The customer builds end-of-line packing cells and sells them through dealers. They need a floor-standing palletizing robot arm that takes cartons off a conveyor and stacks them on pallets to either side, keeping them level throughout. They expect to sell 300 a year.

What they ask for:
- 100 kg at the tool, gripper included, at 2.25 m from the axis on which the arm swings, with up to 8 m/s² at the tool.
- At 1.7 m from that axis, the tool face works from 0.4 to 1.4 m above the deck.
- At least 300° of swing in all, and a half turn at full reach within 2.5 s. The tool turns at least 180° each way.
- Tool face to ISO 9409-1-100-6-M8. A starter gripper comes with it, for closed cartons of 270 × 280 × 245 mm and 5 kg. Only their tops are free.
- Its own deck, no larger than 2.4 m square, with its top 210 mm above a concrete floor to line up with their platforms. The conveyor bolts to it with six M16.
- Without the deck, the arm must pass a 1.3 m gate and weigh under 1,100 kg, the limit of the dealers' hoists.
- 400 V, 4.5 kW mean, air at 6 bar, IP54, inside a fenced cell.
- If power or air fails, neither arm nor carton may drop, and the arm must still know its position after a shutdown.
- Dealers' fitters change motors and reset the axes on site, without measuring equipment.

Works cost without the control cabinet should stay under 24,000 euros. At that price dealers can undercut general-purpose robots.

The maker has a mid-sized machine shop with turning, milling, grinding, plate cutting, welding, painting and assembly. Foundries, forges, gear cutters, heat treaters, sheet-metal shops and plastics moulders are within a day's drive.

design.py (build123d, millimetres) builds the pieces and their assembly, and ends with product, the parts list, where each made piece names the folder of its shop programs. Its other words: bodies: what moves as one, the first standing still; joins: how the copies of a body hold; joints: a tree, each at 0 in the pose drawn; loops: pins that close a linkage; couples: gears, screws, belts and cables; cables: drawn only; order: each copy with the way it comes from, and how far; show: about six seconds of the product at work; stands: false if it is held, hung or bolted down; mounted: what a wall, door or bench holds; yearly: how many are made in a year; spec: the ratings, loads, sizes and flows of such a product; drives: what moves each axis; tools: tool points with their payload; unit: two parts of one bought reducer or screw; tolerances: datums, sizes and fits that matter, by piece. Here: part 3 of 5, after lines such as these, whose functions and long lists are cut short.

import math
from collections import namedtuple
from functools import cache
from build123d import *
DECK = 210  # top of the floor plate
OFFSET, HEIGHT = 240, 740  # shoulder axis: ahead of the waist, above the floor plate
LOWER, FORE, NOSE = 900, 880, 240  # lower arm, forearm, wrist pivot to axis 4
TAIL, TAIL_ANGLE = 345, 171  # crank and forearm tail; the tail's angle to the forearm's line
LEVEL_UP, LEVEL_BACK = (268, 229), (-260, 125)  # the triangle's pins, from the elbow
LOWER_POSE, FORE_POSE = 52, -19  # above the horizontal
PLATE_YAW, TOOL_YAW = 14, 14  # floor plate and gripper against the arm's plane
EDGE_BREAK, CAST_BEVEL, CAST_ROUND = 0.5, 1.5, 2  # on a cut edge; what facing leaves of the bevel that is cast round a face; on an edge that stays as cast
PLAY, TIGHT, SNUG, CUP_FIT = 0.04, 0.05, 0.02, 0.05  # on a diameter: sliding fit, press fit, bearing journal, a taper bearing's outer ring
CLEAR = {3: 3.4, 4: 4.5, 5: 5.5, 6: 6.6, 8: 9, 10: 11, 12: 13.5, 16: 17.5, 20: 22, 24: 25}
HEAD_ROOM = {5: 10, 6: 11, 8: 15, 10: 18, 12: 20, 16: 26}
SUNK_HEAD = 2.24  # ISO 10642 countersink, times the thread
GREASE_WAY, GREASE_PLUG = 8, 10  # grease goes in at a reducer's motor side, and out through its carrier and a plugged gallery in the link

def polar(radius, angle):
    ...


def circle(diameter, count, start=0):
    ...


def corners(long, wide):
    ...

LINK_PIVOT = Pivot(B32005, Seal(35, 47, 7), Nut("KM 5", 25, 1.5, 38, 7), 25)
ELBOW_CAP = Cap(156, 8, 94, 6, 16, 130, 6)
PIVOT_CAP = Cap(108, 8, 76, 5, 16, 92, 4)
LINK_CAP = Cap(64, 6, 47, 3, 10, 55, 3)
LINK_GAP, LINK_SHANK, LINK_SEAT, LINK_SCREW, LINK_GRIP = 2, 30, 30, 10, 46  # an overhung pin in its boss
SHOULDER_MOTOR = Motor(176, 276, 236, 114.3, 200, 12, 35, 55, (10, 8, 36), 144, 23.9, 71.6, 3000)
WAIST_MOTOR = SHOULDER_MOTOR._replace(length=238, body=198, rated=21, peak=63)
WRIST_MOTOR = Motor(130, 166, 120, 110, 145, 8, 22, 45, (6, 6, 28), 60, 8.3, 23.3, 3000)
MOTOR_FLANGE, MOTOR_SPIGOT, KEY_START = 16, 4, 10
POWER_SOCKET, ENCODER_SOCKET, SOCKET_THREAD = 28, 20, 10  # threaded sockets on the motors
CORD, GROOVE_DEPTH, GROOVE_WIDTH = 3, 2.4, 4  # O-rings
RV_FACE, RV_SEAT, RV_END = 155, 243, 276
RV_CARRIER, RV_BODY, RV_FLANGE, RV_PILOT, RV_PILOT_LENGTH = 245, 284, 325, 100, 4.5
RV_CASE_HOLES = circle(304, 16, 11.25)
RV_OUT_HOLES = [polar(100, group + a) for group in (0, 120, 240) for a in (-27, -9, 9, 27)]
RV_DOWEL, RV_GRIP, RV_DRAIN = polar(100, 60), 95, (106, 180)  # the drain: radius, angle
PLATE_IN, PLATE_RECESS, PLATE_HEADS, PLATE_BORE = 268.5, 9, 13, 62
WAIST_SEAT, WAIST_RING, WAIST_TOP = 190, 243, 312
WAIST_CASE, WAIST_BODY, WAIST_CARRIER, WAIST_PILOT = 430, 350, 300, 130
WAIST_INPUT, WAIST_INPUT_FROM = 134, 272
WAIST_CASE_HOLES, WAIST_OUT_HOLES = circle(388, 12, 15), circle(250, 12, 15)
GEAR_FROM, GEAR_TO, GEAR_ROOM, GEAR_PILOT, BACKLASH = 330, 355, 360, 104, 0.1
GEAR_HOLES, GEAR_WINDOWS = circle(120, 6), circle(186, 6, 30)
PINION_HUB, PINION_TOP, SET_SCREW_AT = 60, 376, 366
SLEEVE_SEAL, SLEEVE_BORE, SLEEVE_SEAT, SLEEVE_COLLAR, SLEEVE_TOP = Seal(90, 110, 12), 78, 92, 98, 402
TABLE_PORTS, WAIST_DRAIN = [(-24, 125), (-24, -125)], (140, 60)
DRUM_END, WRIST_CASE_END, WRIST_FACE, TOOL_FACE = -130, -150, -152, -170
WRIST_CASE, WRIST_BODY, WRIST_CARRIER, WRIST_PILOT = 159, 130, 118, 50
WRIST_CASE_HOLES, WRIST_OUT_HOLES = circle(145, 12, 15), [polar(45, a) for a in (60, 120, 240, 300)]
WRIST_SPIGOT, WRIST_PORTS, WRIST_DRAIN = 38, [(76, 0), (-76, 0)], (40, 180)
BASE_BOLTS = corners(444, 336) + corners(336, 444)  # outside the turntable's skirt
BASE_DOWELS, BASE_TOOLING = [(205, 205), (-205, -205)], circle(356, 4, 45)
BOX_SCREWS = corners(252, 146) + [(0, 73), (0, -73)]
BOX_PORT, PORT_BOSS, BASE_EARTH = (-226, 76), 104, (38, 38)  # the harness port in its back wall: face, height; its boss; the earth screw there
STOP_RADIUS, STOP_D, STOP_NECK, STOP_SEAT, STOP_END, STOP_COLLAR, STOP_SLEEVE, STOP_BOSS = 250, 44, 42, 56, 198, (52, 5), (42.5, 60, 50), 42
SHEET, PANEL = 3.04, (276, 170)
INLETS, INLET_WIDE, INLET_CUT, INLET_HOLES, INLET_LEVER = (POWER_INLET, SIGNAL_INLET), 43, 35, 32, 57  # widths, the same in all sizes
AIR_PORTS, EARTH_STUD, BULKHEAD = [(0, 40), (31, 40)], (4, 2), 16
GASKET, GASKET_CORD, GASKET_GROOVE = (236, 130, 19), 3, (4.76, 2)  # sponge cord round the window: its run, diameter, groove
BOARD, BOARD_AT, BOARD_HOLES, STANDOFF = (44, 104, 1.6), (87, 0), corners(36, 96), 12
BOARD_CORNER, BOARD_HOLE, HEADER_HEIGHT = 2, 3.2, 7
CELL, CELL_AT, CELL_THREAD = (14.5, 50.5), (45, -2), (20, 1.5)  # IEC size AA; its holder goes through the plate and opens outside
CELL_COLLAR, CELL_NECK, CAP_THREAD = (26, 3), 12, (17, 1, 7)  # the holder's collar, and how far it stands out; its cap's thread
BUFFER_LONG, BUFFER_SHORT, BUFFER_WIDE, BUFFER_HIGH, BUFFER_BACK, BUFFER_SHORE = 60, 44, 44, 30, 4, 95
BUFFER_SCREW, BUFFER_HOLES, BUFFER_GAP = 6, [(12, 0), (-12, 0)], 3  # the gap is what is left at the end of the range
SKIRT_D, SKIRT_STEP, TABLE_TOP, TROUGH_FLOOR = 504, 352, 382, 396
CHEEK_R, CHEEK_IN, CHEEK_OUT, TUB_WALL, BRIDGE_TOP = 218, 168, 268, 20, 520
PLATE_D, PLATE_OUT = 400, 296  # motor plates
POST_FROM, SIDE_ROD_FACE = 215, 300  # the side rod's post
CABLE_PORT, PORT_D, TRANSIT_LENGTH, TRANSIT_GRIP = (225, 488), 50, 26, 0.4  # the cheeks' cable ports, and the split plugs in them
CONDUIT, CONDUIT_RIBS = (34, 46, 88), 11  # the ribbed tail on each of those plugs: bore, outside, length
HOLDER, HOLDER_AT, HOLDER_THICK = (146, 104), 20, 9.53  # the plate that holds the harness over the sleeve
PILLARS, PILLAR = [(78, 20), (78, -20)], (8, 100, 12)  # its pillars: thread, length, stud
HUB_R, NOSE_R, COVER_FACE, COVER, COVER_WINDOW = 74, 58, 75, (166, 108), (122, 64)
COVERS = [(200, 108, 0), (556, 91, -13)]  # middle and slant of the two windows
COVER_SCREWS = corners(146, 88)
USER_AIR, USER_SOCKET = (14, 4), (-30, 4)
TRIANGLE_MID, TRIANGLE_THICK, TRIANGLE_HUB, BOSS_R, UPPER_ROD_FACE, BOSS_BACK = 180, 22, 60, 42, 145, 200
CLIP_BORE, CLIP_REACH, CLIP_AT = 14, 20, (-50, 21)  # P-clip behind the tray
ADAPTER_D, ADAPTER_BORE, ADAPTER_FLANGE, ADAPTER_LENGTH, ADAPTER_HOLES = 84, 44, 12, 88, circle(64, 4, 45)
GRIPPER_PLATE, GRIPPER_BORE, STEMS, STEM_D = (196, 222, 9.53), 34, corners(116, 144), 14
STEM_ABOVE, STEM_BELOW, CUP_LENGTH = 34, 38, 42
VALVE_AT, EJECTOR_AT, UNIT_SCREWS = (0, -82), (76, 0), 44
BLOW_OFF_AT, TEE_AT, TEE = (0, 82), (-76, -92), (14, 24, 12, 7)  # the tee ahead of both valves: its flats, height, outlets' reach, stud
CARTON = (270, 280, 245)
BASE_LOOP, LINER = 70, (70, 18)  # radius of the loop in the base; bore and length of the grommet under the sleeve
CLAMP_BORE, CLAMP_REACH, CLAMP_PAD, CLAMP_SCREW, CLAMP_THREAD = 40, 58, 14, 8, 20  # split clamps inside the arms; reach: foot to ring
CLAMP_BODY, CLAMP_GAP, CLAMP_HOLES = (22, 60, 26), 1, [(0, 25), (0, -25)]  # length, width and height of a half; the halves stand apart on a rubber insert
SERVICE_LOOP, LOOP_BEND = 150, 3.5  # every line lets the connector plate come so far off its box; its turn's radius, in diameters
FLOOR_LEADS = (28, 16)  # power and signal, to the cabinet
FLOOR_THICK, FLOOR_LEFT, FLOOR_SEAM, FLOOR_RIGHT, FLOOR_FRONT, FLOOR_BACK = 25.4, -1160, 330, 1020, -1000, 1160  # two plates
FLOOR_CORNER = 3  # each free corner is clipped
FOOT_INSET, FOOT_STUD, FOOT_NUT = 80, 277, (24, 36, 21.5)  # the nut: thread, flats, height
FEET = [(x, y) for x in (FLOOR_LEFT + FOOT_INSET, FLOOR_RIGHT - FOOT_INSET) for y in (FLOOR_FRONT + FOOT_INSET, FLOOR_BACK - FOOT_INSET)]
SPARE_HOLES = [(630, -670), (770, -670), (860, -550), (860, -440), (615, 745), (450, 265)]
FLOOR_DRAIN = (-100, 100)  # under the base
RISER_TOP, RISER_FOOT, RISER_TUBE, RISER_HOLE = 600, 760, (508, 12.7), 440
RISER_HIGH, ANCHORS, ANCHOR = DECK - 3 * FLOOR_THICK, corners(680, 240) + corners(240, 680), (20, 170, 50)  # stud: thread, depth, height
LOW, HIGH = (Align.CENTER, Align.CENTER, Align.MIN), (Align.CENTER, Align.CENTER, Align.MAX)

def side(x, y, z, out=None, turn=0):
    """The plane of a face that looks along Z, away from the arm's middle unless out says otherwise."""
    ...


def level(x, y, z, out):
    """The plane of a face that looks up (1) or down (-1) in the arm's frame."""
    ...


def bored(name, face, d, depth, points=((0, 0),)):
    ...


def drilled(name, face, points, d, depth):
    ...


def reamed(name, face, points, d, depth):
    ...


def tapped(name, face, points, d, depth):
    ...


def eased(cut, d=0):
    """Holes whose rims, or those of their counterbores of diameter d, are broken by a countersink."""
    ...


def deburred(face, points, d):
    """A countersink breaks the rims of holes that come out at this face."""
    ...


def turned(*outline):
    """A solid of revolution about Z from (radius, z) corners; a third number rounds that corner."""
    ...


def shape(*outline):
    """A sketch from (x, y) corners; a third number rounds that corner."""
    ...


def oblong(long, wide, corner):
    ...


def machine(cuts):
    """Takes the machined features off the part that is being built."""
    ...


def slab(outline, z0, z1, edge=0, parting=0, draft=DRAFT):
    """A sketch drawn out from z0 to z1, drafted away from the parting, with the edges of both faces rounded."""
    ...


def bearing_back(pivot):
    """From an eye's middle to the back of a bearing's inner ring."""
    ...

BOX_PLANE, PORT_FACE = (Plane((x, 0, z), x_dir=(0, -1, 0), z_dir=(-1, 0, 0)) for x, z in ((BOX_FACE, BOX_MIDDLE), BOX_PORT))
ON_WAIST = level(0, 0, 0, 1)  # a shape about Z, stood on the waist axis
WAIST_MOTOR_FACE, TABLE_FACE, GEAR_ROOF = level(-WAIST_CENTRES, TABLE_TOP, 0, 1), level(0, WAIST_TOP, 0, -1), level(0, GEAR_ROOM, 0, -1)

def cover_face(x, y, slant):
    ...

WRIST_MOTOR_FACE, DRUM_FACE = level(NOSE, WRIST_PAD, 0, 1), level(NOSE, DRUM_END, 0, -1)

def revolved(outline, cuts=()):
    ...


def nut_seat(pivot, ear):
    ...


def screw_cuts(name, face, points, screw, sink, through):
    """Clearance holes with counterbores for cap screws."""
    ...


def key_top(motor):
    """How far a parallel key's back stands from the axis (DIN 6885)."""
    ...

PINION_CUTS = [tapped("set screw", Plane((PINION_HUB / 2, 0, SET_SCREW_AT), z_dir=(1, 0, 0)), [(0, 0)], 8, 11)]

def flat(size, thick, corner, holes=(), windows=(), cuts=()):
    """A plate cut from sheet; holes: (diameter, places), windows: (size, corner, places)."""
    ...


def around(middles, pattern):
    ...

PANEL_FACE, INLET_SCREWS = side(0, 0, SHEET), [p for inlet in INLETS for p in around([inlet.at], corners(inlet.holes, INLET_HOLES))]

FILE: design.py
CONNECTOR_PLATE = (PANEL, SHEET, 8, [(CLEAR[6], BOX_SCREWS + [EARTH_STUD]), (BULKHEAD + 0.5, AIR_PORTS), (CELL_THREAD[0] + 0.5, [CELL_AT]),
                                     (CLEAR[3], around([BOARD_AT], BOARD_HOLES))],
                   [((inlet.cut, INLET_CUT), 3, [inlet.at]) for inlet in INLETS], [tapped("socket screws", PANEL_FACE, INLET_SCREWS, 4, SHEET + 1)])
PLAIN_COVER = (COVER, SHEET, 12, [(CLEAR[6], COVER_SCREWS)])
USER_COVER = (COVER, SHEET, 12, [(CLEAR[6], COVER_SCREWS), (BULKHEAD + 0.5, [USER_AIR, USER_SOCKET])])
VALVE_HOLES = around([VALVE_AT, BLOW_OFF_AT], [(UNIT_SCREWS / 2, 0), (-UNIT_SCREWS / 2, 0)])
EJECTOR_HOLES = around([EJECTOR_AT], [(0, UNIT_SCREWS / 2), (0, -UNIT_SCREWS / 2)])
SUCTION_PLATE = (GRIPPER_PLATE[:2], GRIPPER_PLATE[2], 14, [(CLEAR[8], ADAPTER_HOLES), (GRIPPER_BORE, [(0, 0)]), (STEM_D + 0.5, STEMS)],
                 [((22, 70), 10, [(-72, 0)])],
                 [tapped("valves, ejector and tee", side(0, 0, GRIPPER_PLATE[2]), [*VALVE_HOLES, *EJECTOR_HOLES, TEE_AT], 4, GRIPPER_PLATE[2] + 1)])


def make_connector_plate():
    return flat(*CONNECTOR_PLATE)


def make_forearm_cover():
    return flat(*PLAIN_COVER)


def make_user_cover():
    return flat(*USER_COVER)


def make_harness_holder():
    return flat(HOLDER, HOLDER_THICK, 12, [(SLEEVE_BORE, [(-HOLDER_AT, 0)]), (CLEAR[PILLAR[0]], around([(-HOLDER_AT, 0)], PILLARS))])


def make_gripper_plate():
    return flat(*SUCTION_PLATE)


def make_battery_board():
    return flat(BOARD[:2], BOARD[2], BOARD_CORNER, [(BOARD_HOLE, BOARD_HOLES)])


FLOOR_FACE = side(0, 0, 0, 1)
MAIN_PLATE = (FLOOR_LEFT, [drilled("feet", FLOOR_FACE, FEET[:2], CLEAR[FOOT_NUT[0]], FLOOR_THICK + 1),
                           drilled("base bolts and drain", FLOOR_FACE, [*BASE_BOLTS, FLOOR_DRAIN], CLEAR[20], FLOOR_THICK + 1),
                           reamed("base dowels", FLOOR_FACE, BASE_DOWELS, 12, 14)])
WING_PLATE = (FLOOR_RIGHT, [drilled("feet", FLOOR_FACE, FEET[2:], CLEAR[FOOT_NUT[0]], FLOOR_THICK + 1),
                            eased(tapped("conveyor fixings", FLOOR_FACE, SPARE_HOLES, 16, FLOOR_THICK + 1)),
                            *[deburred(side(x, y, -FLOOR_THICK), [(0, 0)], 16) for x, y in SPARE_HOLES]])


def floor_rim(end):
    """The free edge of the plate that reaches from the seam to that end, anticlockwise."""
    clip = end - math.copysign(FLOOR_CORNER, end - FLOOR_SEAM)
    edge = [(FLOOR_SEAM, FLOOR_FRONT), (clip, FLOOR_FRONT), (end, FLOOR_FRONT + FLOOR_CORNER), (end, FLOOR_BACK - FLOOR_CORNER), (clip, FLOOR_BACK),
            (FLOOR_SEAM, FLOOR_BACK)]
    return edge if end > FLOOR_SEAM else edge[::-1]


def floor_blank(end):
    return slab(shape(*floor_rim(end)), -FLOOR_THICK, 0, draft=0)


def floor_plate(end, cuts):
    with BuildPart() as plate:
        add(floor_blank(end))
        chamfer([edge for edge in plate.edges().filter_by(Plane.XY) if abs(edge.center().X - FLOOR_SEAM) > 1], EDGE_BREAK)
        machine(cuts)
    return plate.part


def make_floor_plate():
    return floor_plate(*MAIN_PLATE)


def make_floor_wing():
    return floor_plate(*WING_PLATE)


RISER_FACE = side(0, 0, FLOOR_THICK)
TOP_PLATE = ((RISER_TOP, RISER_TOP), FLOOR_THICK, 30, [(RISER_HOLE, [(0, 0)])], [], [tapped("base bolts", RISER_FACE, BASE_BOLTS, 20, FLOOR_THICK + 1)])
FOOT_PLATE = ((RISER_FOOT, RISER_FOOT), FLOOR_THICK, 30, [(RISER_HOLE, [(0, 0)])], [],
              [drilled("anchors", RISER_FACE, ANCHORS, CLEAR[ANCHOR[0]], FLOOR_THICK + 1)])


def make_riser_top():
    with BuildPart() as plate:
        add(flat(*TOP_PLATE))
        chamfer(plate.faces().sort_by(Axis.Z)[0].outer_wire().edges(), EDGE_BREAK)
    return plate.part


def make_riser_foot():
    return flat(*FOOT_PLATE)


def make_riser_tube():
    d, wall = RISER_TUBE
    with BuildPart() as ring:
        with BuildSketch():
            Circle(d / 2)
            Circle(d / 2 - wall, mode=Mode.SUBTRACT)
        extrude(amount=RISER_HIGH)
    return ring.part


# ================================================================ bought parts
def tube(bore, outside, z0, z1):
    return turned((bore / 2, z0), (outside / 2, z0), (outside / 2, z1), (bore / 2, z1))


def hexagon(flats, z0, z1):
    with BuildPart() as prism:
        with BuildSketch(Plane.XY.offset(z0)):
            RegularPolygon(flats / 2, 6, major_radius=False)
        extrude(amount=z1 - z0)
    return prism.part


CAP_HEAD = {3: (5.5, 2.5), 4: (7, 3), 5: (8.5, 4), 6: (10, 5), 8: (13, 6), 10: (16, 8), 12: (18, 10), 16: (24, 14), 20: (30, 17)}  # ISO 4762: head, key


@cache
def make_screw(standard, d, length):
    r, (head, key) = d / 2, CAP_HEAD[d]
    shank, top = [(0, -length), (r - 0.6, -length), (r, 0.6 - length)], {"ISO4762": d, "ISO7380": 0.55 * d}.get(standard, 0)
    crown = {"ISO4762": [(r, 0), (head / 2, 0), (head / 2, 0.9 * d), (head / 2 - 0.09 * d, d)],
             "ISO7380": [(r, 0), (0.875 * d, 0), (0.875 * d, 0.1 * d), (0.66 * d, 0.4 * d), (0.4 * d, top)],
             "ISO10642": [(r, r - SUNK_HEAD * r), (SUNK_HEAD * r, 0)], "ISO4026": [(r, 0)]}[standard]
    with BuildPart() as screw:
        add(turned(*shank, *crown, (0, top)))
        add(hexagon(key if standard == "ISO4762" else 0.6 * d, top - 0.45 * d, top), mode=Mode.SUBTRACT)
    return screw.part


def make_hex_nut(d, flats, height):
    with BuildPart() as nut:
        add(hexagon(flats, 0, height))
        Hole(d / 2)
    return nut.part


def make_washer(bore, outside, thick):
    return tube(bore, outside, 0, thick)


def make_dowel(d, length):
    return turned((0, 0), (d / 2 - 0.5, 0), (d / 2, 1), (d / 2, length - 1), (d / 2 - 0.5, length), (0, length))

def make_diamond_pin(d, length):
    """A second locator: its shank is round, its head above z = 0 is relieved along x and bears on two lands."""
    shank, head, neck, end = (d + SNUG) / 2, (d - SNUG) / 2, d / 2 - 0.5, length / 2
    with BuildPart() as pin:
        add(turned((0, -end), (neck, -end), (shank, 1 - end), (shank, -1), (neck, -1), (neck, 1), (head, 1), (head, end - 2), (neck - 0.5, end), (0, end)))
        with BuildSketch():
            Circle(d)
            Polygon((d / 3, 0), (d / 8, d / 2 + 0.1), (-d / 8, d / 2 + 0.1), (-d / 3, 0), (-d / 8, -d / 2 - 0.1), (d / 8, -d / 2 - 0.1), align=None,
                    mode=Mode.SUBTRACT)
        extrude(amount=length, mode=Mode.SUBTRACT)
    return pin.part


def make_o_ring(bore):
    with BuildPart() as ring:
        Torus((bore + CORD) / 2, CORD / 2)
    return ring.part


def make_outer_ring(b):
    """A taper roller bearing's cup, with its back on z = 0."""
    slope = math.tan(math.radians(b.angle))
    return turned((0.04 - b.apex * slope, 0), (b.od / 2, 0, b.corner), (b.od / 2, b.cup), (0.04 + (b.cup - b.apex) * slope, b.cup))


@cache
def make_inner_ring(b):
    """Its cone with rollers and cage; the back lies on z = width."""
    half = math.radians(b.angle - b.lean)
    slope, long, front, low, high = math.tan(math.radians(b.lean) - half), 0.68 * b.cone, b.width - b.cone, b.width - 0.87 * b.cone, b.width - 0.19 * b.cone
    r_low, r_high = (low - b.apex) * slope + 0.05, (high - b.apex) * slope + 0.05
    cage, wide, sheet = (b.bore + b.od) / 4 + 0.2 * b.roller, 0.41 * b.cone, 0.12 * b.roller
    flare, middle = wide * math.tan(math.radians(b.lean)), (low + high) / 2
    with BuildPart() as ring:
        add(turned((cage - flare - sheet, middle - wide), (cage - flare, middle - wide), (cage + flare, middle + wide), (cage + flare - sheet, middle + wide)))
        with Locations(*[Rot(0, 0, 360 * k / b.count) * Pos(0, 0, b.apex) * Rot(0, b.lean, 0) * Pos(0, 0, b.reach) for k in range(b.count)]):
            Cone((b.reach - long / 2) * math.tan(half), (b.reach + long / 2) * math.tan(half), long)
        add(turned((b.bore / 2, front), (r_low + sheet, front), (r_low + sheet, low), (r_low, low), (r_high, high), (r_high + 0.35 * b.roller, high),
                   (r_high + 0.35 * b.roller, b.width), (b.bore / 2, b.width, b.corner)))
    return ring.part


def make_ball_ring(size, outer):
    """One ring of a sealed ball bearing; the balls run between the two."""
    bore, od, width = size
    split, rib = (bore + od) / 4 + (0.02 if outer else -0.02), (od - bore) / 16
    edge, start = od / 2 if outer else bore / 2, width / 3 + (-0.02 if outer else 0.02)
    return turned((edge, 0), (split, 0), (split, start), (split + rib, start), (split + rib, width - start), (split, width - start), (split, width),
                  (edge, width))


def make_seal(seal):
    """A rotary shaft seal, its air side on z = 0."""
    r, room, w = seal.shaft / 2, (seal.od - seal.shaft) / 2, seal.width
    case = [(0.93, 0), (1, 0.1), (1, 0.9), (0.93, 1), (0.76, 1), (0.72, 0.28)]
    lip = [(0.3, 0.28), (0.3, 0.95), (0.23, 0.95), (0, 0.72), (0.2, 0.28), (0.22, 0)]
    return turned(*[(r + a * room, b * w) for a, b in case], *[(r + a * w, b * w) for a, b in lip])


def make_lock_nut(nut):
    with BuildPart() as ring:
        add(turned((nut.d / 2, 0), (nut.od / 2 - 3, 0), (nut.od / 2, 2), (nut.od / 2, nut.height), (nut.d / 2, nut.height)))
        with PolarLocations(nut.od / 2, 4):
            Box(5, nut.od / 9, nut.height, align=LOW, mode=Mode.SUBTRACT)
    return ring.part


def groove(d, z):
    """For an O-ring round a spigot of that diameter."""
    return tube(d - 2 * GROOVE_DEPTH, d + 1, z - GROOVE_WIDTH / 2, z + GROOVE_WIDTH / 2)


def motor_rooms(m):
    """(diameter, from, to) of rotor, brake and encoder inside a servo motor."""
    return ((0.56 * m.flange, 26, m.body - 0.34 * m.flange), (0.7 * m.flange, m.body - 0.29 * m.flange, m.body - 8),
            (min(56, m.encoder - 12), m.body + 6, m.length - 10))


def motor_sockets(m):
    """The mouths of the power socket and the encoder socket."""
    return [Plane((x, 0, z), x_dir=(0, 0, -1), z_dir=(1, 0, 0)) for x, z in ((m.flange / 2 + 16, 0.6 * m.body), (m.encoder / 2 + 18, m.length - 21))]


@cache
def make_motor_housing(m):
    """Flange on z = 0, body toward +z, sockets toward +x."""
    with BuildPart() as housing:
        with BuildSketch():
            RectangleRounded(m.flange, m.flange, m.flange / 14)
            with PolarLocations(m.pcd / 2, 4, 45):
                Circle(CLEAR[m.screw] / 2, mode=Mode.SUBTRACT)
        extrude(amount=MOTOR_FLANGE)
        rotor, brake, encoder = motor_rooms(m)
        for z0, z1, size in ((MOTOR_FLANGE, rotor[1] + 6, m.flange - 2), (rotor[1] + 6, rotor[2], m.flange - 8), (rotor[2], m.body, m.flange - 2)):
            with BuildSketch(Plane.XY.offset(z0)) as stack:
                Rectangle(size, size)
                with PolarLocations(m.pcd / 2 + 0.11 * m.flange, 4, 45):
                    Circle(0.11 * m.flange + HEAD_ROOM[m.screw] / 2 + 2, mode=Mode.SUBTRACT)
                fillet(stack.vertices(), 4)
                if z1 == rotor[2]:  # ribs along the stator
                    with PolarLocations(size / 2, 4):
                        with GridLocations(0, m.flange / 9, 1, 5):
                            Rectangle(5, m.flange / 18)
            extrude(amount=z1 - z0)
        add(turned((0, m.body), (m.encoder / 2, m.body), (m.encoder / 2, m.length, 10), (0, m.length)))
        Cylinder((m.spigot - PLAY) / 2, MOTOR_SPIGOT, align=HIGH)
        for mouth, d in zip(motor_sockets(m), (POWER_SOCKET, ENCODER_SOCKET)):
            with Locations(mouth):
                Cylinder(d / 2, SOCKET_THREAD, align=HIGH)
            with Locations(mouth.offset(-SOCKET_THREAD)):
                Box(d + 10, d + 10, 16, align=HIGH)
        add([tube(0, *room) for room in (rotor, brake, encoder)], mode=Mode.SUBTRACT)
        add(tube(0, m.shaft + 0.05, -MOTOR_SPIGOT, encoder[1]), mode=Mode.SUBTRACT)
        add(tube(m.spigot + 7, m.spigot + 7 + 2 * GROOVE_WIDTH, 0, GROOVE_DEPTH), mode=Mode.SUBTRACT)
    return housing.part


def key_place(m):
    return Pos(key_top(m) - m.key[1], 0, -KEY_START - m.key[2] / 2) * Rot(0, 90, 0)


def make_key(m, under=0):
    wide, high, long = m.key
    with BuildPart() as key:
        with BuildSketch():
            SlotOverall(long, wide - under)
        extrude(amount=high)
    return key.part


def draw_screw(m):
    """The thread of the screw that holds an input gear on the motor's shaft, and where its head bears."""
    return (10, -m.shaft_length - 25) if m.shaft > 30 else (6, -m.shaft_length - 36)


def make_motor_rotor(m):
    (d, z0, z1), _, encoder = motor_rooms(m)
    r, core = m.shaft / 2, d / 2 - 0.8
    with BuildPart() as rotor:
        add(turned((0, -m.shaft_length), (r - 1, -m.shaft_length), (r, 1 - m.shaft_length), (r, z0 + 0.05), (r + 6, z0 + 0.05), (r + 6, z0 + 8), (core, z0 + 8),
                   (core, z1 - 8), (r + 6, z1 - 8),
                   (r + 6, z1 - 0.05), (r, z1 - 0.05), (r, encoder[1] - 1), (5, encoder[1] - 1), (5, encoder[1] + 12), (0, encoder[1] + 12)))
        add(key_place(m) * make_key(m, SNUG), mode=Mode.SUBTRACT)  # keyway P9
        add(tube(0, draw_screw(m)[0], -m.shaft_length, 23 - m.shaft_length), mode=Mode.SUBTRACT)
    return rotor.part


def make_motor_brake(m):
    return tube(m.shaft + 1, *motor_rooms(m)[1])


def make_motor_encoder(m):
    d, z0, z1 = motor_rooms(m)[2]
    return turned((5.5, z0), (d / 2, z0), (d / 2, z1 - 4), (0, z1 - 4), (0, z0 + 14), (5.5, z0 + 14))


def plug_outlet(d):
    return Plane((2.3 * d, 0, 0.85 * d), z_dir=(1, 0, 0))


def make_motor_plug(d):
    """An angled plug: its round mouth looks down on z = 0, its cable leaves toward +x."""
    with BuildPart() as plug:
        add([tube(d, d + 8, 1 - SOCKET_THREAD, 0), turned((0, 0), (d / 2 + 4, 0), (d / 2 + 4, 5), (d / 2, 5), (d / 2, 1.4 * d, 0.2 * d), (0, 1.4 * d))])
        add(plug_outlet(d) * turned((0, -2.3 * d), (0.42 * d, -2.3 * d), (0.42 * d, -1.2 * d), (0.52 * d, -1.2 * d), (0.52 * d, -0.7 * d), (0.4 * d, -0.7 * d),
                                    (0.3 * d, 0), (0, 0)))
    return plug.part


def input_gear_end(m):
    return -m.shaft_length - (36 if m.shaft > 30 else 48)


def input_hub(m):
    return m.shaft + (19 if m.shaft > 30 else 14)


def make_input_gear(m):
    """A reducer's input gear, in the motor's coordinates; its teeth are left plain."""
    (d, under), end, hub = draw_screw(m), input_gear_end(m), input_hub(m) / 2
    with BuildPart() as gear:
        add(turned((HEAD_ROOM[d] / 2, end), (hub - 7, end), (hub - 7, -m.shaft_length - 8), (hub, -m.shaft_length - 4), (hub, -6), (m.shaft / 2, -6),
                   (m.shaft / 2, -m.shaft_length),
                   (CLEAR[d] / 2, -m.shaft_length), (CLEAR[d] / 2, under), (HEAD_ROOM[d] / 2, under)))
        with Locations((0, 0, -m.shaft_length)):
            Box(key_top(m) + 0.3, m.key[0], m.shaft_length, align=(Align.MIN, Align.CENTER, Align.MIN), mode=Mode.SUBTRACT)
    return gear.part


def carrier_skin(d, z0, z1, gap=0):
    """The outside of a reducer's output carrier, with the ridge that its main bearings hold; with gap, the bore of its case."""
    r, a, b = d / 2 + gap, z0 + (z1 - z0) * 0.25 - gap, z0 + (z1 - z0) * 0.6 + gap
    return [(r, z0), (r, a), (r + d / 40, a), (r + d / 40, b), (r, b), (r, z1)]


RV_LENGTH, RUNNING = RV_END - RV_FACE, 0.04


def make_shoulder_carrier():
    """Output face on z = 0, motor toward +z."""
    pilot, bore = (RV_PILOT - PLAY) / 2, input_hub(SHOULDER_MOTOR) / 2 + 1
    outline = [(0, 0), (pilot - 5, 0), (pilot - 5, -RV_PILOT_LENGTH), (pilot - 1, -RV_PILOT_LENGTH), (pilot, 1 - RV_PILOT_LENGTH), (pilot, 0),
               *carrier_skin(RV_CARRIER, 0, RV_LENGTH - 2), (bore, RV_LENGTH - 2), (bore, 40), (0, 40)]
    top = side(0, 0, RV_LENGTH - 2)
    return revolved(outline, [bored("heads", top, HEAD_ROOM[16], RV_LENGTH - 2 - RV_GRIP, RV_OUT_HOLES),
                              drilled("screws", top, RV_OUT_HOLES, CLEAR[16], RV_LENGTH),
                              drilled("grease way", top, [polar(*RV_DRAIN)], GREASE_WAY, RV_LENGTH),
                              bored("dowel", side(0, 0, 0, -1), 12, 14, [(RV_DOWEL[0], -RV_DOWEL[1])])])


def make_shoulder_case():
    r, flange, low, high = (RV_BODY - PLAY) / 2, RV_FLANGE / 2, RV_SEAT - RV_FACE, PLATE_IN - RV_FACE
    bore = carrier_skin(RV_CARRIER, 0, RV_LENGTH - 2, RUNNING)
    with BuildPart() as case:
        add(revolved([(bore[0][0], 8), (r - 2, 8), (r, 12), (r, low), (flange, low), (flange, high), (r, high), (r, RV_LENGTH), (bore[0][0], RV_LENGTH),
                      *reversed(bore[1:-1])],
                     [drilled("screws", side(0, 0, high), RV_CASE_HOLES, CLEAR[12], high - low + 1)]))
        add(groove(RV_BODY, high + 4), mode=Mode.SUBTRACT)
    return case.part


def make_waist_carrier():
    pilot, bore, low = (WAIST_PILOT - PLAY) / 2, SLEEVE_SEAT / 2, WAIST_SEAT - 5
    outline = [(SLEEVE_COLLAR / 2 + 0.5, low), (pilot - 1, low), (pilot, low + 1), (pilot, WAIST_SEAT), *carrier_skin(WAIST_CARRIER, WAIST_SEAT, WAIST_TOP),
               (WAIST_INPUT / 2 + 1, WAIST_TOP),
               (WAIST_INPUT / 2 + 1, WAIST_INPUT_FROM - 1), (bore, WAIST_INPUT_FROM - 1), (bore, low + 4), (SLEEVE_COLLAR / 2 + 0.5, low + 4)]
    return revolved(outline, [bored("threads", side(0, 0, WAIST_SEAT, -1), 16, 30, WAIST_OUT_HOLES),
                              drilled("grease way", side(0, 0, WAIST_TOP), [polar(*WAIST_DRAIN)], GREASE_WAY, WAIST_TOP - low)])


def make_waist_case():
    r, ring, top, bore = (WAIST_BODY - PLAY) / 2, WAIST_CASE / 2, WAIST_TOP + 9, carrier_skin(WAIST_CARRIER, WAIST_SEAT, WAIST_TOP + 0, RUNNING)
    outline = [(bore[0][0], WAIST_SEAT + 10), (r, WAIST_SEAT + 10), (r, WAIST_RING), (ring - 2, WAIST_RING), (ring, WAIST_RING + 2), (ring, WAIST_TOP),
               (r, WAIST_TOP), (r, top),
               (WAIST_INPUT / 2 + RUNNING, top), (WAIST_INPUT / 2 + RUNNING, WAIST_TOP + 1), (bore[0][0], WAIST_TOP + 1), *reversed(bore[1:-1])]
    with BuildPart() as case:
        add(revolved(outline, [*screw_cuts("screws", side(0, 0, WAIST_RING, -1), WAIST_CASE_HOLES, 16, 17, WAIST_TOP - WAIST_RING),
                               bored("grease ways", side(0, 0, top), 20, 9, circle(2 * WAIST_DRAIN[0], 6, 30))]))
        add(groove(WAIST_BODY, WAIST_TOP + 5), mode=Mode.SUBTRACT)
    return case.part


def make_waist_input():
    r, bore, pilot = WAIST_INPUT / 2, SLEEVE_SEAL.shaft / 2 + 2, (GEAR_PILOT - PLAY) / 2
    return revolved([(bore, WAIST_INPUT_FROM), (r - 1, WAIST_INPUT_FROM), (r, WAIST_INPUT_FROM + 1), (r, GEAR_FROM), (pilot, GEAR_FROM), (pilot, GEAR_FROM + 4),
                     (bore, GEAR_FROM + 4)], [bored("threads", side(0, 0, GEAR_FROM), 6, 15, GEAR_HOLES)])


WRIST_LENGTH = DRUM_END + WRIST_SPIGOT - WRIST_FACE


def make_wrist_carrier():
    """Output face on z = 0, motor toward -z."""
    pilot, bore = (WRIST_PILOT - PLAY) / 2, input_hub(WRIST_MOTOR) / 2 - 6
    outline = [(0, 4), (pilot - 1, 4), (pilot, 3), (pilot, 0), *reversed(carrier_skin(WRIST_CARRIER, -WRIST_LENGTH, 0)), (bore, -WRIST_LENGTH), (bore, -30),
               (0, -30)]
    return revolved(outline, [bored("threads", Plane.XY, 12, 22, WRIST_OUT_HOLES),
                              drilled("grease way", Plane.XY, [polar(*WRIST_DRAIN)], GREASE_WAY, WRIST_LENGTH + 1)])


def make_wrist_case():
    r, flange, low, high = (WRIST_BODY - PLAY) / 2, WRIST_CASE / 2, WRIST_FACE - DRUM_END, WRIST_FACE - WRIST_CASE_END
    bore = carrier_skin(WRIST_CARRIER, -WRIST_LENGTH, 0, RUNNING)
    outline = [*bore[:-1], (bore[0][0], high), (flange - 1, high), (flange, high - 1), (flange, low), (r, low), (r, 1 - WRIST_LENGTH), (r - 1, -WRIST_LENGTH)]
    with BuildPart() as case:
        add(revolved(outline, screw_cuts("screws", side(0, 0, high, 1), WRIST_CASE_HOLES, 6, 6.5, high - low)))
        add(groove(WRIST_BODY, low - 5), mode=Mode.SUBTRACT)
    return case.part


def make_buffer_back(long):
    return flat((long, BUFFER_WIDE), BUFFER_BACK, 4, [(CLEAR[BUFFER_SCREW], BUFFER_HOLES)])


def make_buffer(long):
    """The block that is cast onto the steel back; the screws' heads lie deep in it."""
    with BuildPart() as block:
        add(slab(oblong(long, BUFFER_WIDE, 4), BUFFER_BACK, BUFFER_HIGH, draft=0))
        fillet(block.edges().group_by(Axis.Z)[-1], 2)
        with Locations(*BUFFER_HOLES):
            Hole(HEAD_ROOM[BUFFER_SCREW] / 2)
    return block.part


def make_stop_sleeve():
    bore, outside, long = STOP_SLEEVE
    return tube(bore, outside, 0, long)


def make_anchor():
    """The length that is bonded into the concrete is left out."""
    d, _, high = ANCHOR
    return turned((0, 0), (d / 2, 0), (d / 2, high - 2), (d / 2 - 2, high), (0, high))


def make_grease_nipple():
    with BuildPart() as nipple:
        add(turned((0, -5.5), (3, -5.5), (3, 4), (2.4, 5), (2.4, 6.5), (3.25, 7.5), (3.25, 8.5), (1.6, 11), (0, 11)))
        add(hexagon(7, 0, 3))
    return nipple.part


def make_vent_plug():
    with BuildPart() as plug:
        add(turned((0, -8), (4, -8), (4, 0), (6.5, 0), (6.5, 3), (0, 3)))
        add(hexagon(4, -1, 3), mode=Mode.SUBTRACT)
    return plug.part


def make_levelling_foot():
    r = FOOT_NUT[0] / 2
    with BuildPart() as foot:
        add(turned((0, 0), (50, 0), (50, 6), (18, 20), (r, 22), (r, FOOT_STUD - 2), (r - 2, FOOT_STUD), (0, FOOT_STUD)))
        add(hexagon(27, 21, 36))
    return foot.part


def make_pillar():
    d, long, stud = PILLAR
    with BuildPart() as pillar:
        add([hexagon(13, 0, long), tube(0, d, -stud, 0)])
        add(tube(0, d, long - 20, long), mode=Mode.SUBTRACT)
    return pillar.part


def make_transit(d, long, lines):
    """A split plug round cables, given as (diameter, x, y); its slits, and the screws that expand it, are left out."""
    with BuildPart() as plug:
        with BuildSketch():
            Circle((d + TRANSIT_GRIP) / 2)
            for size, x, y in lines:
                with Locations((x, y)):
                    Circle(size / 2, mode=Mode.SUBTRACT)
        extrude(amount=long)
    return plug.part


def make_cheek_transit(lines):
    """A transit with a ribbed tail, in which a motor's two leads leave the cheek."""
    (bore, outside, long), step = CONDUIT, CONDUIT[2] / CONDUIT_RIBS
    ribs = [(outside / 2 - deep, TRANSIT_LENGTH + step * (k + share)) for k in range(CONDUIT_RIBS) for deep, share in ((3, 0), (3, 0.25), (0, 0.45), (0, 0.8))]
    with BuildPart() as plug:
        add(make_transit(PORT_D, TRANSIT_LENGTH, lines))
        add(turned((bore / 2, TRANSIT_LENGTH), *ribs, (outside / 2 - 3, TRANSIT_LENGTH + long), (bore / 2, TRANSIT_LENGTH + long)))
    return plug.part


def make_grommet():
    """Lines the base's cable way; the harness is free to turn in it."""
    (bore, long), r = LINER, (SLEEVE_BORE - 0.1) / 2
    return turned((bore / 2, 0, 3), (r, 0), (r, long), (bore / 2, long, 3))


def make_gasket():
    with BuildPart() as ring:
        with BuildLine():
            run = add(oblong(*GASKET).wire()).wire()
        with BuildSketch(Plane(run @ 0, z_dir=run % 0)):
            Circle(GASKET_CORD / 2)
        sweep()
    return ring.part


def make_clip():
    """A lined P-clip; its screw is the z axis, and the lines run along y."""
    eye = level(-CLIP_REACH, 0, CLIP_BORE / 2 + 2, 1)
    with BuildPart() as clip:
        add(eye * tube(0, CLIP_BORE + 3.8, -6, 6))
        with Locations((-CLIP_REACH, 0, 0)):
            Box(CLIP_REACH + 6, 12, 1.6, align=(Align.MIN, Align.CENTER, Align.MIN))
        add([eye * tube(0, CLIP_BORE, -7, 7), tube(0, CLEAR[5], 0, 2)], mode=Mode.SUBTRACT)
    return clip.part


def clamp_half(low, high, hole):
    """Half a clamp between two heights; the lines run along x."""
    long, wide, _ = CLAMP_BODY
    with BuildPart() as half:
        add(Pos(0, 0, low) * flat((long, wide), high - low, 3, [(hole, CLAMP_HOLES)]))
        add(Plane.YZ * Pos(0, CLAMP_REACH) * tube(0, CLAMP_BORE, -long, long), mode=Mode.SUBTRACT)
    return half.part


def make_clamp():
    """The lower half, on a tapped spacer whose foot stands on z = 0."""
    low = CLAMP_REACH - CLAMP_BODY[2]
    with BuildPart() as clamp:
        add([clamp_half(low, CLAMP_REACH - CLAMP_GAP / 2, 4), hexagon(17, 0, low)])
        add(tube(0, CLAMP_SCREW, 0, CLAMP_THREAD), mode=Mode.SUBTRACT)
    return clamp.part


def make_clamp_cap():
    return clamp_half(CLAMP_REACH + CLAMP_GAP / 2, CLAMP_REACH + CLAMP_BODY[2], CLEAR[4])


def make_panel_socket(inlet):
    long = inlet.hood[0]
    with BuildPart() as socket:
        add(flat((inlet.holes + 10, INLET_WIDE), 4, 4, [(CLEAR[4], corners(inlet.holes, INLET_HOLES))]))
        add(slab(oblong(long - 6, INLET_WIDE - 6, 4), 0, 26, draft=0))
        Box(inlet.cut - 6, INLET_CUT - 3, 18, align=HIGH)  # the insert
        with Locations((0, 0, 20)):
            Box(20, INLET_WIDE - 5, 2)  # the catches
        with Locations(*[(way * (long / 2 - 16), 0, 6.5) for way in (1, -1)]):
            Box(8, INLET_LEVER, 5)
        with Locations(*[(x, y, 4) for x, y in corners(long - 32, INLET_LEVER - 3)]):
            Box(16, 3, 34, align=LOW)  # the levers' cheeks
    return socket.part


def make_hood(inlet):
    long, high = inlet.hood
    with BuildPart() as hood:
        add(slab(oblong(long, INLET_WIDE, 6), 10, 10 + high, 3, draft=0))
        gland = FLOOR_LEADS[INLETS.index(inlet)] / 2
        add(turned((0, high), (gland + 6, high), (gland + 6, high + 26), (gland + 2, high + 34), (0, high + 34)))
        add(slab(oblong(long - 5.8, INLET_WIDE - 5.8, 4), 0, 26, draft=0), mode=Mode.SUBTRACT)
        with Locations((0, 0, 20)):
            Box(20.2, INLET_WIDE - 4.8, 2.2, mode=Mode.SUBTRACT)
    return hood.part


def make_bulkhead(bore):
    """A panel fitting on an M16 x 1 thread: the collar bears on z = 0."""
    with BuildPart() as fitting:
        add([turned((0, -16), (BULKHEAD / 2, -16), (BULKHEAD / 2, 0), (7.5, 0), (7.5, 20), (0, 20)), hexagon(19, 0, 5)])
        Hole(bore / 2)
    return fitting.part


CELL_FLOOR = CELL_NECK - CAP_THREAD[2] - CELL[1]


def make_cell_holder():
    """Its collar bears on z = 0; the contacts and the seals are left out."""
    r, (collar, thick), bore, mouth = CELL_THREAD[0] / 2, CELL_COLLAR, CELL[0] / 2 + 0.25, CAP_THREAD[0] / 2
    return turned((0, CELL_FLOOR - 3), (r - 1, CELL_FLOOR - 3), (r - 1, -16), (r, -16), (r, 0), (collar / 2, 0), (collar / 2, thick), (r + 1, thick),
                  (r + 1, CELL_NECK), (mouth, CELL_NECK), (mouth, CELL_NECK - CAP_THREAD[2] - 2), (bore, CELL_NECK - CAP_THREAD[2] - 2), (bore, CELL_FLOOR),
                  (0, CELL_FLOOR))


def make_cell_cap():
    """Its shoulder bears on z = 0; a coin turns it."""
    r, (d, _, long) = CELL_COLLAR[0] / 2 - 1, CAP_THREAD
    with BuildPart() as lid:
        add(turned((0, -long), (d / 2, -long), (d / 2, 0), (r, 0), (r, 8, 1.5), (0, 8)))
        with Locations((0, 0, 8)):
            Box(2 * r, 2.4, 2.5, align=HIGH, mode=Mode.SUBTRACT)
    return lid.part


def make_cell():
    d, long = CELL
    return turned((0, 0), (2.5, 0), (2.5, 1.2), (d / 2, 1.2), (d / 2, long), (0, long))


def make_standoff():
    return make_hex_nut(3, 5.5, STANDOFF)


G_EIGHTH = 9.73


def make_stem():
    """Its collar bears under the plate, whose top is z = 0; thread M14 x 1, G1/8 ports at both ends."""
    under, port = -GRIPPER_PLATE[2], G_EIGHTH / 2
    low = under - STEM_BELOW
    with BuildPart() as stem:
        add([turned((0, low), (8, low), (8, under - 8), (STEM_D / 2, under - 8), (STEM_D / 2, STEM_ABOVE), (0, STEM_ABOVE)), hexagon(19, under - 8, under)])
        add(turned((0, low), (port, low), (port, low + 9), (2.5, low + 9), (2.5, STEM_ABOVE - 9), (port, STEM_ABOVE - 9), (port, STEM_ABOVE), (0, STEM_ABOVE)),
            mode=Mode.SUBTRACT)
    return stem.part


def make_cup_fitting():
    with BuildPart() as fitting:
        add([turned((0, -12), (4, -12), (4, 0), (G_EIGHTH / 2, 0), (G_EIGHTH / 2, 7.5), (0, 7.5)), hexagon(14, -5, 0)])
        Hole(2)
    return fitting.part


def make_cup():
    """A bellows cup of 75 mm, one and a half folds."""
    outside = [(6.4, -5), (6.4, -12), (34, -23), (34, -24.5), (22, -32.5), (37.5, -CUP_LENGTH)]
    return turned(*outside, *[(r - 2.4, z) for r, z in reversed(outside)])


ELBOW_OUTLET = Plane((24, 0, 15), z_dir=(1, 0, 0))


def make_hose_elbow():
    with BuildPart() as elbow:
        add([turned((0, -7), (G_EIGHTH / 2, -7), (G_EIGHTH / 2, 0), (6, 0), (6, 22, 3), (0, 22)), hexagon(13, 0, 5)])
        add(ELBOW_OUTLET * tube(0, 11, -24, 0))
        add(tube(0, 4, -7, 16), mode=Mode.SUBTRACT)
        add(ELBOW_OUTLET * tube(0, 6, -25, 0), mode=Mode.SUBTRACT)
    return elbow.part


UNIT_HEIGHT = 26


def make_air_unit(long, wide, tower):
    """A pneumatic block on two M4 screws, with its coil or its filter and switch on top."""
    with BuildPart() as unit:
        add(flat((long, wide), UNIT_HEIGHT, 3, [(CLEAR[4], [(UNIT_SCREWS / 2, 0), (-UNIT_SCREWS / 2, 0)])]))
        add(slab(oblong(28, wide - 2, 4), UNIT_HEIGHT - 4, UNIT_HEIGHT + tower, 2, draft=0))
    return unit.part


TEE_OUTLETS = [Plane((*polar(TEE[2], angle), UNIT_HEIGHT / 2), z_dir=polar(1, angle)) for angle in (0, 90)]


def make_air_tee():
    """Stands on an M4 stud; the air comes in on top and leaves by two sides."""
    flats, high, reach, stud = TEE
    with BuildPart() as tee:
        add([hexagon(flats, 0, 6), tube(0, flats - 1, 0, high), tube(0, 4, -stud, 0), *[outlet * tube(0, 10, -reach, 0) for outlet in TEE_OUTLETS]])
        add([tube(0, 8, UNIT_HEIGHT / 2 - 4, high), *[outlet * tube(0, 6, -reach, 0) for outlet in TEE_OUTLETS]], mode=Mode.SUBTRACT)
    return tee.part


def make_carton():
    with BuildPart() as carton:
        Box(*CARTON, align=HIGH)
        fillet(carton.edges(), 2)
    return carton.part


# ================================================================ where everything sits, in the order of assembly
BASE = Pos(0, 0, DECK) * Rot(0, 0, PLATE_YAW)
ARM = Plane((0, 0, DECK), x_dir=(0, -1, 0), z_dir=(-1, 0, 0)).location
TABLE = ARM * ON_WAIST.location
SHOULDER = ARM * Pos(OFFSET, HEIGHT)
LOWER_ARM, CRANK = SHOULDER * Rot(0, 0, LOWER_POSE), SHOULDER * Rot(0, 0, FORE_POSE + TAIL_ANGLE)
ELBOW = SHOULDER * Pos(*polar(LOWER, LOWER_POSE))
FOREARM, WRIST = ELBOW * Rot(0, 0, FORE_POSE), ELBOW * Pos(*polar(FORE, FORE_POSE))
REAR_ROD_AT = SHOULDER * Pos(*polar(TAIL, FORE_POSE + TAIL_ANGLE)) * Rot(0, 0, LOWER_POSE)
SIDE_ROD_AT = SHOULDER * side(*LEVEL_BACK, SIDE_ROD_FACE + LINK_GAP + LINK_PIVOT.eye, turn=LOWER_POSE).location
UPPER_ROD_AT = ELBOW * side(*LEVEL_UP, UPPER_ROD_FACE - LINK_GAP - LINK_PIVOT.eye, -1, FORE_POSE).location
FLIP = Rot(180, 0, 0)
TOOL = Pos((WRIST * Pos(NOSE, TOOL_FACE)).position) * Rot(0, 0, TOOL_YAW) * FLIP
GRIPPER = TOOL * Pos(0, 0, ADAPTER_LENGTH) * FLIP
CONNECTORS = BASE * BOX_PLANE.location
BOARD_PLACE, CELL_PLACE = CONNECTORS * Pos(*BOARD_AT, -STANDOFF) * Rot(0, 180, 0), CONNECTORS * Pos(*CELL_AT, SHEET)
USER_PANEL = FOREARM * cover_face(*COVERS[0]).location
MOTOR_PLACES = {"waist": ARM * WAIST_MOTOR_FACE.location * Rot(0, 0, -90), "shoulder": SHOULDER * side(0, 0, PLATE_OUT, turn=-90).location,
                "crank": SHOULDER * side(0, 0, -PLATE_OUT, turn=-90).location, "flange": WRIST * WRIST_MOTOR_FACE.location * Rot(0, 0, 90)}
MOTORS = {"waist": ("Waist", WAIST_MOTOR, "turntable"), "shoulder": ("Shoulder", SHOULDER_MOTOR, "turntable"),
          "crank": ("Shoulder", SHOULDER_MOTOR, "turntable"), "flange": ("Wrist", WRIST_MOTOR, "wrist")}
PLUG_TURNS = {"waist": (90, 90), "shoulder": (-90, -35), "crank": (90, 35), "flange": (90, 90)}  # power, encoder
# Thread lock also seals the screws that pass into a reducer's grease; the faces of its output take a liquid gasket.
SCREWS = {"Floor bolt": ("ISO4762", 20, 80), "Waist output screw": ("ISO4762", 16, 50), "Waist case screw": ("ISO4762", 16, 80),
          "Shoulder output screw, thread lock": ("ISO4762", 16, 120),
          "Motor plate screw": ("ISO4762", 12, 60), "Screw M12x35, thread lock": ("ISO4762", 12, 35), "Tool flange screw, thread lock": ("ISO4762", 12, 25),
          "Shoulder gear screw, thread lock": ("ISO4762", 10, 45),
          "Post screw, thread lock": ("ISO4762", 10, 75), "Link pin screw, thread lock": ("ISO4762", 10, 35), "Wrist motor screw": ("ISO4762", 8, 30),
          "Screw M8x25, thread lock": ("ISO4762", 8, 25), "Wrist gear screw, thread lock": ("ISO4762", 6, 50), "Screw M6x30, thread lock": ("ISO4762", 6, 30),
          "Earth screw": ("ISO4762", 6, 16), "Bonding screw": ("ISO4762", 6, 12), "Socket screw": ("ISO4762", 4, 8), "Valve screw": ("ISO4762", 4, 35),
          "Screw M3x8": ("ISO4762", 3, 8), "Board screw": ("ISO4762", 3, 6), "Cover screw": ("ISO7380", 6, 12),
          "Pinion set screw, thread lock": ("ISO4026", 8, 8), "Stop set screw, thread lock": ("ISO4026", 10, 16),
          "Grease plug, thread sealant": ("ISO4026", GREASE_PLUG, 10), "Blanking screw": ("ISO4762", 8, 10),
          "Clamp screw, thread lock": ("ISO10642", CLAMP_SCREW, 30), "Clip screw": ("ISO4762", 5, 10),
          "Clamp cap screw": ("ISO4762", 4, 35), "Buffer screw, thread lock": ("ISO4762", BUFFER_SCREW, 16),
          **{f"{name} screw": ("ISO10642", size.screw, size.screw_length)
             for name, size in (("Elbow cap", ELBOW_CAP), ("Pivot cap", PIVOT_CAP), ("Link cap", LINK_CAP))}}
CAPS = {ELBOW_CAP: "Elbow cap", PIVOT_CAP: "Pivot cap", LINK_CAP: "Link cap"}
RING_ROOM, FACE_RING = 5, 8  # an O-ring's bore: under a spigot that it sits in, over a spigot that it lies round
PLACES, BODIES, JOINS = {}, {"base": []}, []


def xyz(frame, x=0, y=0, z=0):
    return [round(v, 3) for v in (frame * Pos(x, y, z)).position]


def heading(frame, x=0, y=0, z=1):
    return [round(v, 5) for v in ((frame * Pos(x, y, z)).position - frame.position).normalized()]


def spread(frame, points, z=0):
    return [frame * Pos(x, y, z) for x, y in points]


def radial(frame, x, y):
    """A place on a frame whose x points away from the frame's axis."""
    return frame * Pos(x, y) * Rot(0, 0, math.degrees(math.atan2(y, x)))


def mount(name, body, *places, press=None):
    """Lists copies of a piece on a body, pressed into another copy if one is named, and gives their names."""
    known = PLACES.setdefault(name, [])
    names = [f"{name}-{len(known) + k + 1}" for k in range(len(places))]
    known.extend(places)
    BODIES.setdefault(body, []).extend(names)
    JOINS.extend([copy, press, "press"] for copy in names if press)
    return names


def put(names, frame=None, travel=0):
    """A step of assembly: the copies come down the frame's z."""
    return {"put": names, "from": heading(frame), "travel": travel} if frame else {"put": names}


def fit(name, body, places, travel, press=None):
    return put(mount(name, body, *places, press=press), places[0], travel)


def screws(name, body, frame, points=((0, 0),), z=0):
    return fit(name, body, spread(frame, points, z), SCREWS[name][2] + 25)


def built(name, steps, frame, travel):
    """What is put together aside, and then comes down the frame's z."""
    return [{"group": name, "steps": steps}, put([f"@{name}"], frame, travel)]


def o_ring(bore, body, place):
    return fit(f"O-ring {bore:.0f}", body, [place], 60)


def bearings(pivot, eye, link, body, pin, pin_body, sealed=(1, -1)):
    """Two taper roller bearings back to back in a link's eye, and their seals."""
    steps, b = [], pivot.bearing
    for out in (1, -1):
        place = eye * side(0, 0, out * (bearing_back(pivot) - b.width)).location
        cup, cone = mount(f"Bearing {b.name} outer ring", body, place, press=link), mount(f"Bearing {b.name} inner ring", pin_body, place)
        JOINS.append([*cone, pin, "glue"])
        steps.append(put(cup + cone, place, 45))
        if out in sealed:
            mouth = eye * side(0, 0, out * pivot.eye).location
            steps.append(put(mount(f"Shaft seal {pivot.seal.shaft}", body, mouth * FLIP, press=link), mouth, 20))
    return steps


def capped(size, body, face):
    return [fit(CAPS[size], body, [face], 20), screws(f"{CAPS[size]} screw", body, face, circle(size.pcd, size.count, 90), size.thick)]


def pinned(pivot, ear, pin, sleeve, fork, link, body, caps):
    """A pin through a fork from the left; sleeve and lock nut from the right; caps as (size, side)."""
    shaft, bush = mount(pin, body, fork, press=link), mount(sleeve, body, fork, press=link)
    JOINS.append([*bush, *shaft, "glue"])
    steps = [put(shaft, fork * FLIP, 3 * ear), put(bush, fork, 2 * ear),
             fit(f"Lock nut {pivot.nut.name}, thread lock", body, [fork * Pos(0, 0, nut_seat(pivot, ear))], ear)]
    return steps + [step for size, out in caps for step in capped(size, body, fork * side(0, 0, out * ear).location)]


def link_pin(face, link, body, screw="Link pin screw, thread lock", grip=LINK_GRIP):
    """An overhung pin, pressed into its boss and drawn home from behind."""
    return [fit("Link pin", body, [face], 40, link), screws(screw, body, face * FLIP, z=grip)]


def levelling_rod(name, body, frame, length, ends):
    """The rod goes over both its pins, given as (copy, body), and takes a nut and a cap at each."""
    link, eyes = mount(name, body, frame), spread(frame, [(0, 0), (length, 0)])
    races = [step for eye, end in zip(eyes, ends) for step in bearings(LINK_PIVOT, eye, link[0], body, *end, sealed=(-1,))]
    steps = built(body, [put(link), *races], frame, 60)
    for eye, (_, pin_body) in zip(eyes, ends):
        steps += [fit(f"Lock nut {LINK_PIVOT.nut.name}, thread lock", pin_body, [eye * Pos(0, 0, bearing_back(LINK_PIVOT))], 20),
                  *capped(LINK_CAP, body, eye * Pos(0, 0, LINK_PIVOT.eye))]
    return steps


def plug_places(joint):
    return [MOTOR_PLACES[joint] * mouth.location * Rot(0, 0, turn) for mouth, turn in zip(motor_sockets(MOTORS[joint][1]), PLUG_TURNS[joint])]

def motor(joint):
    """A servo motor with its key, its gear and its O-ring; then its screws and plugs."""
    (name, m, body), place, rotor = MOTORS[joint], MOTOR_PLACES[joint], f"{joint} rotor"
    shaft = mount(f"{name} motor rotor", rotor, place)
    steps = [put([*shaft, *[copy for part in ("housing", "brake", "encoder") for copy in mount(f"{name} motor {part}", body, place)]]),
             fit(f"Key {m.key[0]}", rotor, [place * key_place(m)], 20, shaft[0]),
             o_ring(m.spigot + FACE_RING, body, place * Pos(0, 0, GROOVE_DEPTH / 2) * FLIP)]
    if joint == "waist":
        pinion = place * Pos(0, 0, -TABLE_TOP)
        steps += [put(mount("Waist pinion", rotor, pinion), place * FLIP, 70),
                  screws("Pinion set screw, thread lock", rotor, pinion * PINION_CUTS[0].face.location,
                         z=key_top(m) + SCREWS["Pinion set screw, thread lock"][2] - PINION_HUB / 2)]
    else:
        steps += [put(mount(f"{name} input gear", rotor, place), place * FLIP, 70),
                  screws(f"{name} gear screw, thread lock", rotor, place * FLIP, z=-draw_screw(m)[1])]
    return [*built(f"{joint} motor", steps, place, 120),
            screws("Screw M12x35, thread lock" if m.screw == 12 else "Wrist motor screw", body, place, circle(m.pcd, 4, 45), MOTOR_FLANGE),
            *[fit(plug, body, [at], 20) for plug, at in zip(("Power plug", "Encoder plug"), plug_places(joint))]]


def greased(body, face, ports):
    return [fit(name, body, spread(face, [port]), 20) for name, port in zip(("Grease nipple", "Vent plug"), ports)]


def drained(body, frame, mouth):
    return screws("Grease plug, thread sealant", body, frame * mouth.location, z=-1)


def clamp_ring(face):
    """The middle of the clamp that stands behind a face; z runs with the lines, and x to their left."""
    return Plane(face.offset(-CLAMP_PAD - CLAMP_REACH).origin, x_dir=face.x_dir.rotate(Axis.Z, 90), z_dir=face.x_dir)


def clamped(body, frame, face, *path):
    """A clamp is closed on the harness outside the limb, and drawn in with it; a cord through the screw's hole leads its foot to the pad.

    path: the moves, in the limb's frame, that take it out.
    """
    wall = frame * face.location
    foot, moves = wall * Pos(0, 0, -CLAMP_PAD) * FLIP, [[round(v, 3) for v in (frame * Pos(*move)).position - frame.position] for move in path]
    saddle, insert = mount("Arm clamp", body, foot), mount("Clamp insert", body, frame * clamp_ring(face).offset(-CLAMP_BODY[0] / 2).location)
    JOINS.append([*insert, *saddle, "clamp"])
    steps = [put(saddle), put(insert, foot, 30), fit("Clamp cap", body, [foot], 30),
             screws("Clamp cap screw", body, foot, CLAMP_HOLES, CLAMP_REACH + CLAMP_BODY[2])]
    return [{"group": saddle[0].lower(), "steps": steps}, {"put": [f"@{saddle[0].lower()}"], "path": moves}, screws("Clamp screw, thread lock", body, wall)]


def buffers(name, body, frame, seats):
    """Each block comes bonded to its steel back, and two screws hold the back."""
    steps = []
    for place in (frame * seat.location for seat in seats):
        unit = mount(f"{name} back", body, place) + mount(name, body, place)
        JOINS.append([*unit, "glue"])
        steps += [put(unit, place, 10), screws("Buffer screw, thread lock", body, place, BUFFER_HOLES, BUFFER_BACK)]
    return steps


def bulkheads(name, body, panel, points):
    return [fit(name, body, spread(panel, points, SHEET), 25), fit("Bulkhead nut", body, spread(panel * FLIP, [(x, -y) for x, y in points]), 20)]


def floor_steps():
    """The riser is anchored and grouted level; the deck is laid on it, and its corner feet are run down to the floor."""
    ground = BASE * Pos(0, 0, -DECK)
    foot, ring, top = (mount(name, "base", ground * Pos(0, 0, z))
                       for name, z in (("Riser foot", 0), ("Riser tube", FLOOR_THICK), ("Riser top", FLOOR_THICK + RISER_HIGH)))
    plate, wing = mount("Floor plate", "base", BASE), mount("Floor wing", "base", BASE)
    JOINS.extend([[*foot, *ring, "weld"], [*ring, *top, "weld"]])  # fillets of 10, all round
    JOINS.append([*plate, *wing, "weld"])  # a double-V butt weld, ground flush; its bevels are left out
    riser = [put(foot), put(ring, ground, 20), put(top, ground, 20), fit("Anchor stud", "base", spread(ground, ANCHORS), ANCHOR[1] + ANCHOR[2]),
             fit("Floor washer", "base", spread(ground, ANCHORS, FLOOR_THICK), 40), fit("Anchor nut", "base", spread(ground, ANCHORS, FLOOR_THICK + 3), 40)]
    deck = [put(plate), put(wing, BASE * Rot(0, 90, 0), 50), fit("Dowel 12", "base", spread(BASE, BASE_DOWELS[:1], -14), 30, plate[0]),
            fit("Diamond pin", "base", [radial(BASE, *BASE_DOWELS[1])], 30, plate[0])]
    for k, hole in enumerate(spread(BASE, FEET), 1):
        leg = [put(mount("Levelling foot", "base", hole * Pos(0, 0, -DECK))), fit("Foot nut", "base", [hole * Pos(0, 0, -FLOOR_THICK - FOOT_NUT[2])], 120)]
        deck += [*built(f"foot {k}", leg, BASE * FLIP, 110), fit("Foot nut", "base", [hole], 80)]
    return riser + built("deck", deck, BASE, 220)


def connector_steps():
    """The transit and the earth lead are fitted through the box's window. The plate is wired a service loop's length from it, and closes it last."""
    port = BASE * PORT_FACE.location
    steps = [put(mount("Connector plate", "base", CONNECTORS)),
             *[fit(name, "base", spread(CONNECTORS, [inlet.at], SHEET), 30) for name, inlet in zip(("Power socket", "Panel socket"), INLETS)],
             screws("Socket screw", "base", CONNECTORS, INLET_SCREWS, SHEET + 4), *bulkheads("Air bulkhead", "base", CONNECTORS, AIR_PORTS),
             screws("Earth screw", "base", CONNECTORS, [EARTH_STUD], SHEET), fit("Earth nut", "base", [CONNECTORS * Pos(*EARTH_STUD) * FLIP], 20),
             fit("Cell holder", "base", [CELL_PLACE], 60), fit("Holder nut", "base", [CONNECTORS * Pos(*CELL_AT) * FLIP], 60),
             fit("Standoff", "base", spread(BOARD_PLACE, BOARD_HOLES, -STANDOFF), 20),
             screws("Screw M3x8", "base", CONNECTORS, around([BOARD_AT], BOARD_HOLES), SHEET),
             fit("Battery board", "base", [BOARD_PLACE], 20), screws("Board screw", "base", BOARD_PLACE, BOARD_HOLES, BOARD[2])]
    return [put(mount("Harness transit", "base", port * Rot(0, 180, 0), press="Base-1"), port, 190), screws("Bonding screw", "base", port, [BASE_EARTH]),
            put(mount("Gasket", "base", CONNECTORS * Pos(0, 0, GASKET_CORD / 2 - GASKET_GROOVE[1])), CONNECTORS, 20),
            *built("connector plate", steps, CONNECTORS, SERVICE_LOOP), screws("Cover screw", "base", CONNECTORS, BOX_SCREWS, SHEET),
            fit("Backup cell", "base", [CELL_PLACE * Pos(0, 0, CELL_FLOOR)], 70), fit("Cell cap", "base", [CELL_PLACE * Pos(0, 0, CELL_NECK)], 20),
            *[fit(name, "base", spread(CONNECTORS, [inlet.at], SHEET), 40) for name, inlet in zip(("Power hood", "Cable hood"), INLETS)]]


HOLDER_FOOT, PORT_MOUTH = TROUGH_FLOOR + PILLAR[1], CHEEK_OUT - 6
HOLDER_GRIP = HOLDER_FOOT + (HOLDER_THICK - TRANSIT_LENGTH) / 2


def holder_steps():
    """What holds the harness on the turntable: a plate over the sleeve, and a transit in each cheek."""
    return [fit("Pillar", "turntable", spread(TABLE, PILLARS, TROUGH_FLOOR), 20),
            fit("Harness holder", "turntable", [TABLE * Pos(HOLDER_AT, 0, HOLDER_FOOT)], 20),
            screws("Screw M8x25, thread lock", "turntable", TABLE, PILLARS, HOLDER_FOOT + HOLDER_THICK),
            fit("Harness transit", "turntable", [TABLE * Pos(0, 0, HOLDER_GRIP)], 30, "Harness holder-1"),
            *[fit("Cheek transit", "turntable", [ARM * side(*CABLE_PORT, out * (PORT_MOUTH - TRANSIT_LENGTH)).location], 40, "Turntable-1")
              for out in (1, -1)]]


def bolt_down(name, z):
    """All eight bolts lie outside the skirt. The turntable has no motor yet, and is swung by hand to let a straight driver down to each."""
    return [{"put": mount(name, "base", *spread(BASE, [(x, y) for x, y in BASE_BOLTS if y * way > 0], z)), "path": [[0, 0, 100], [0, 500 * way, 0]]}
            for way in (1, -1)]
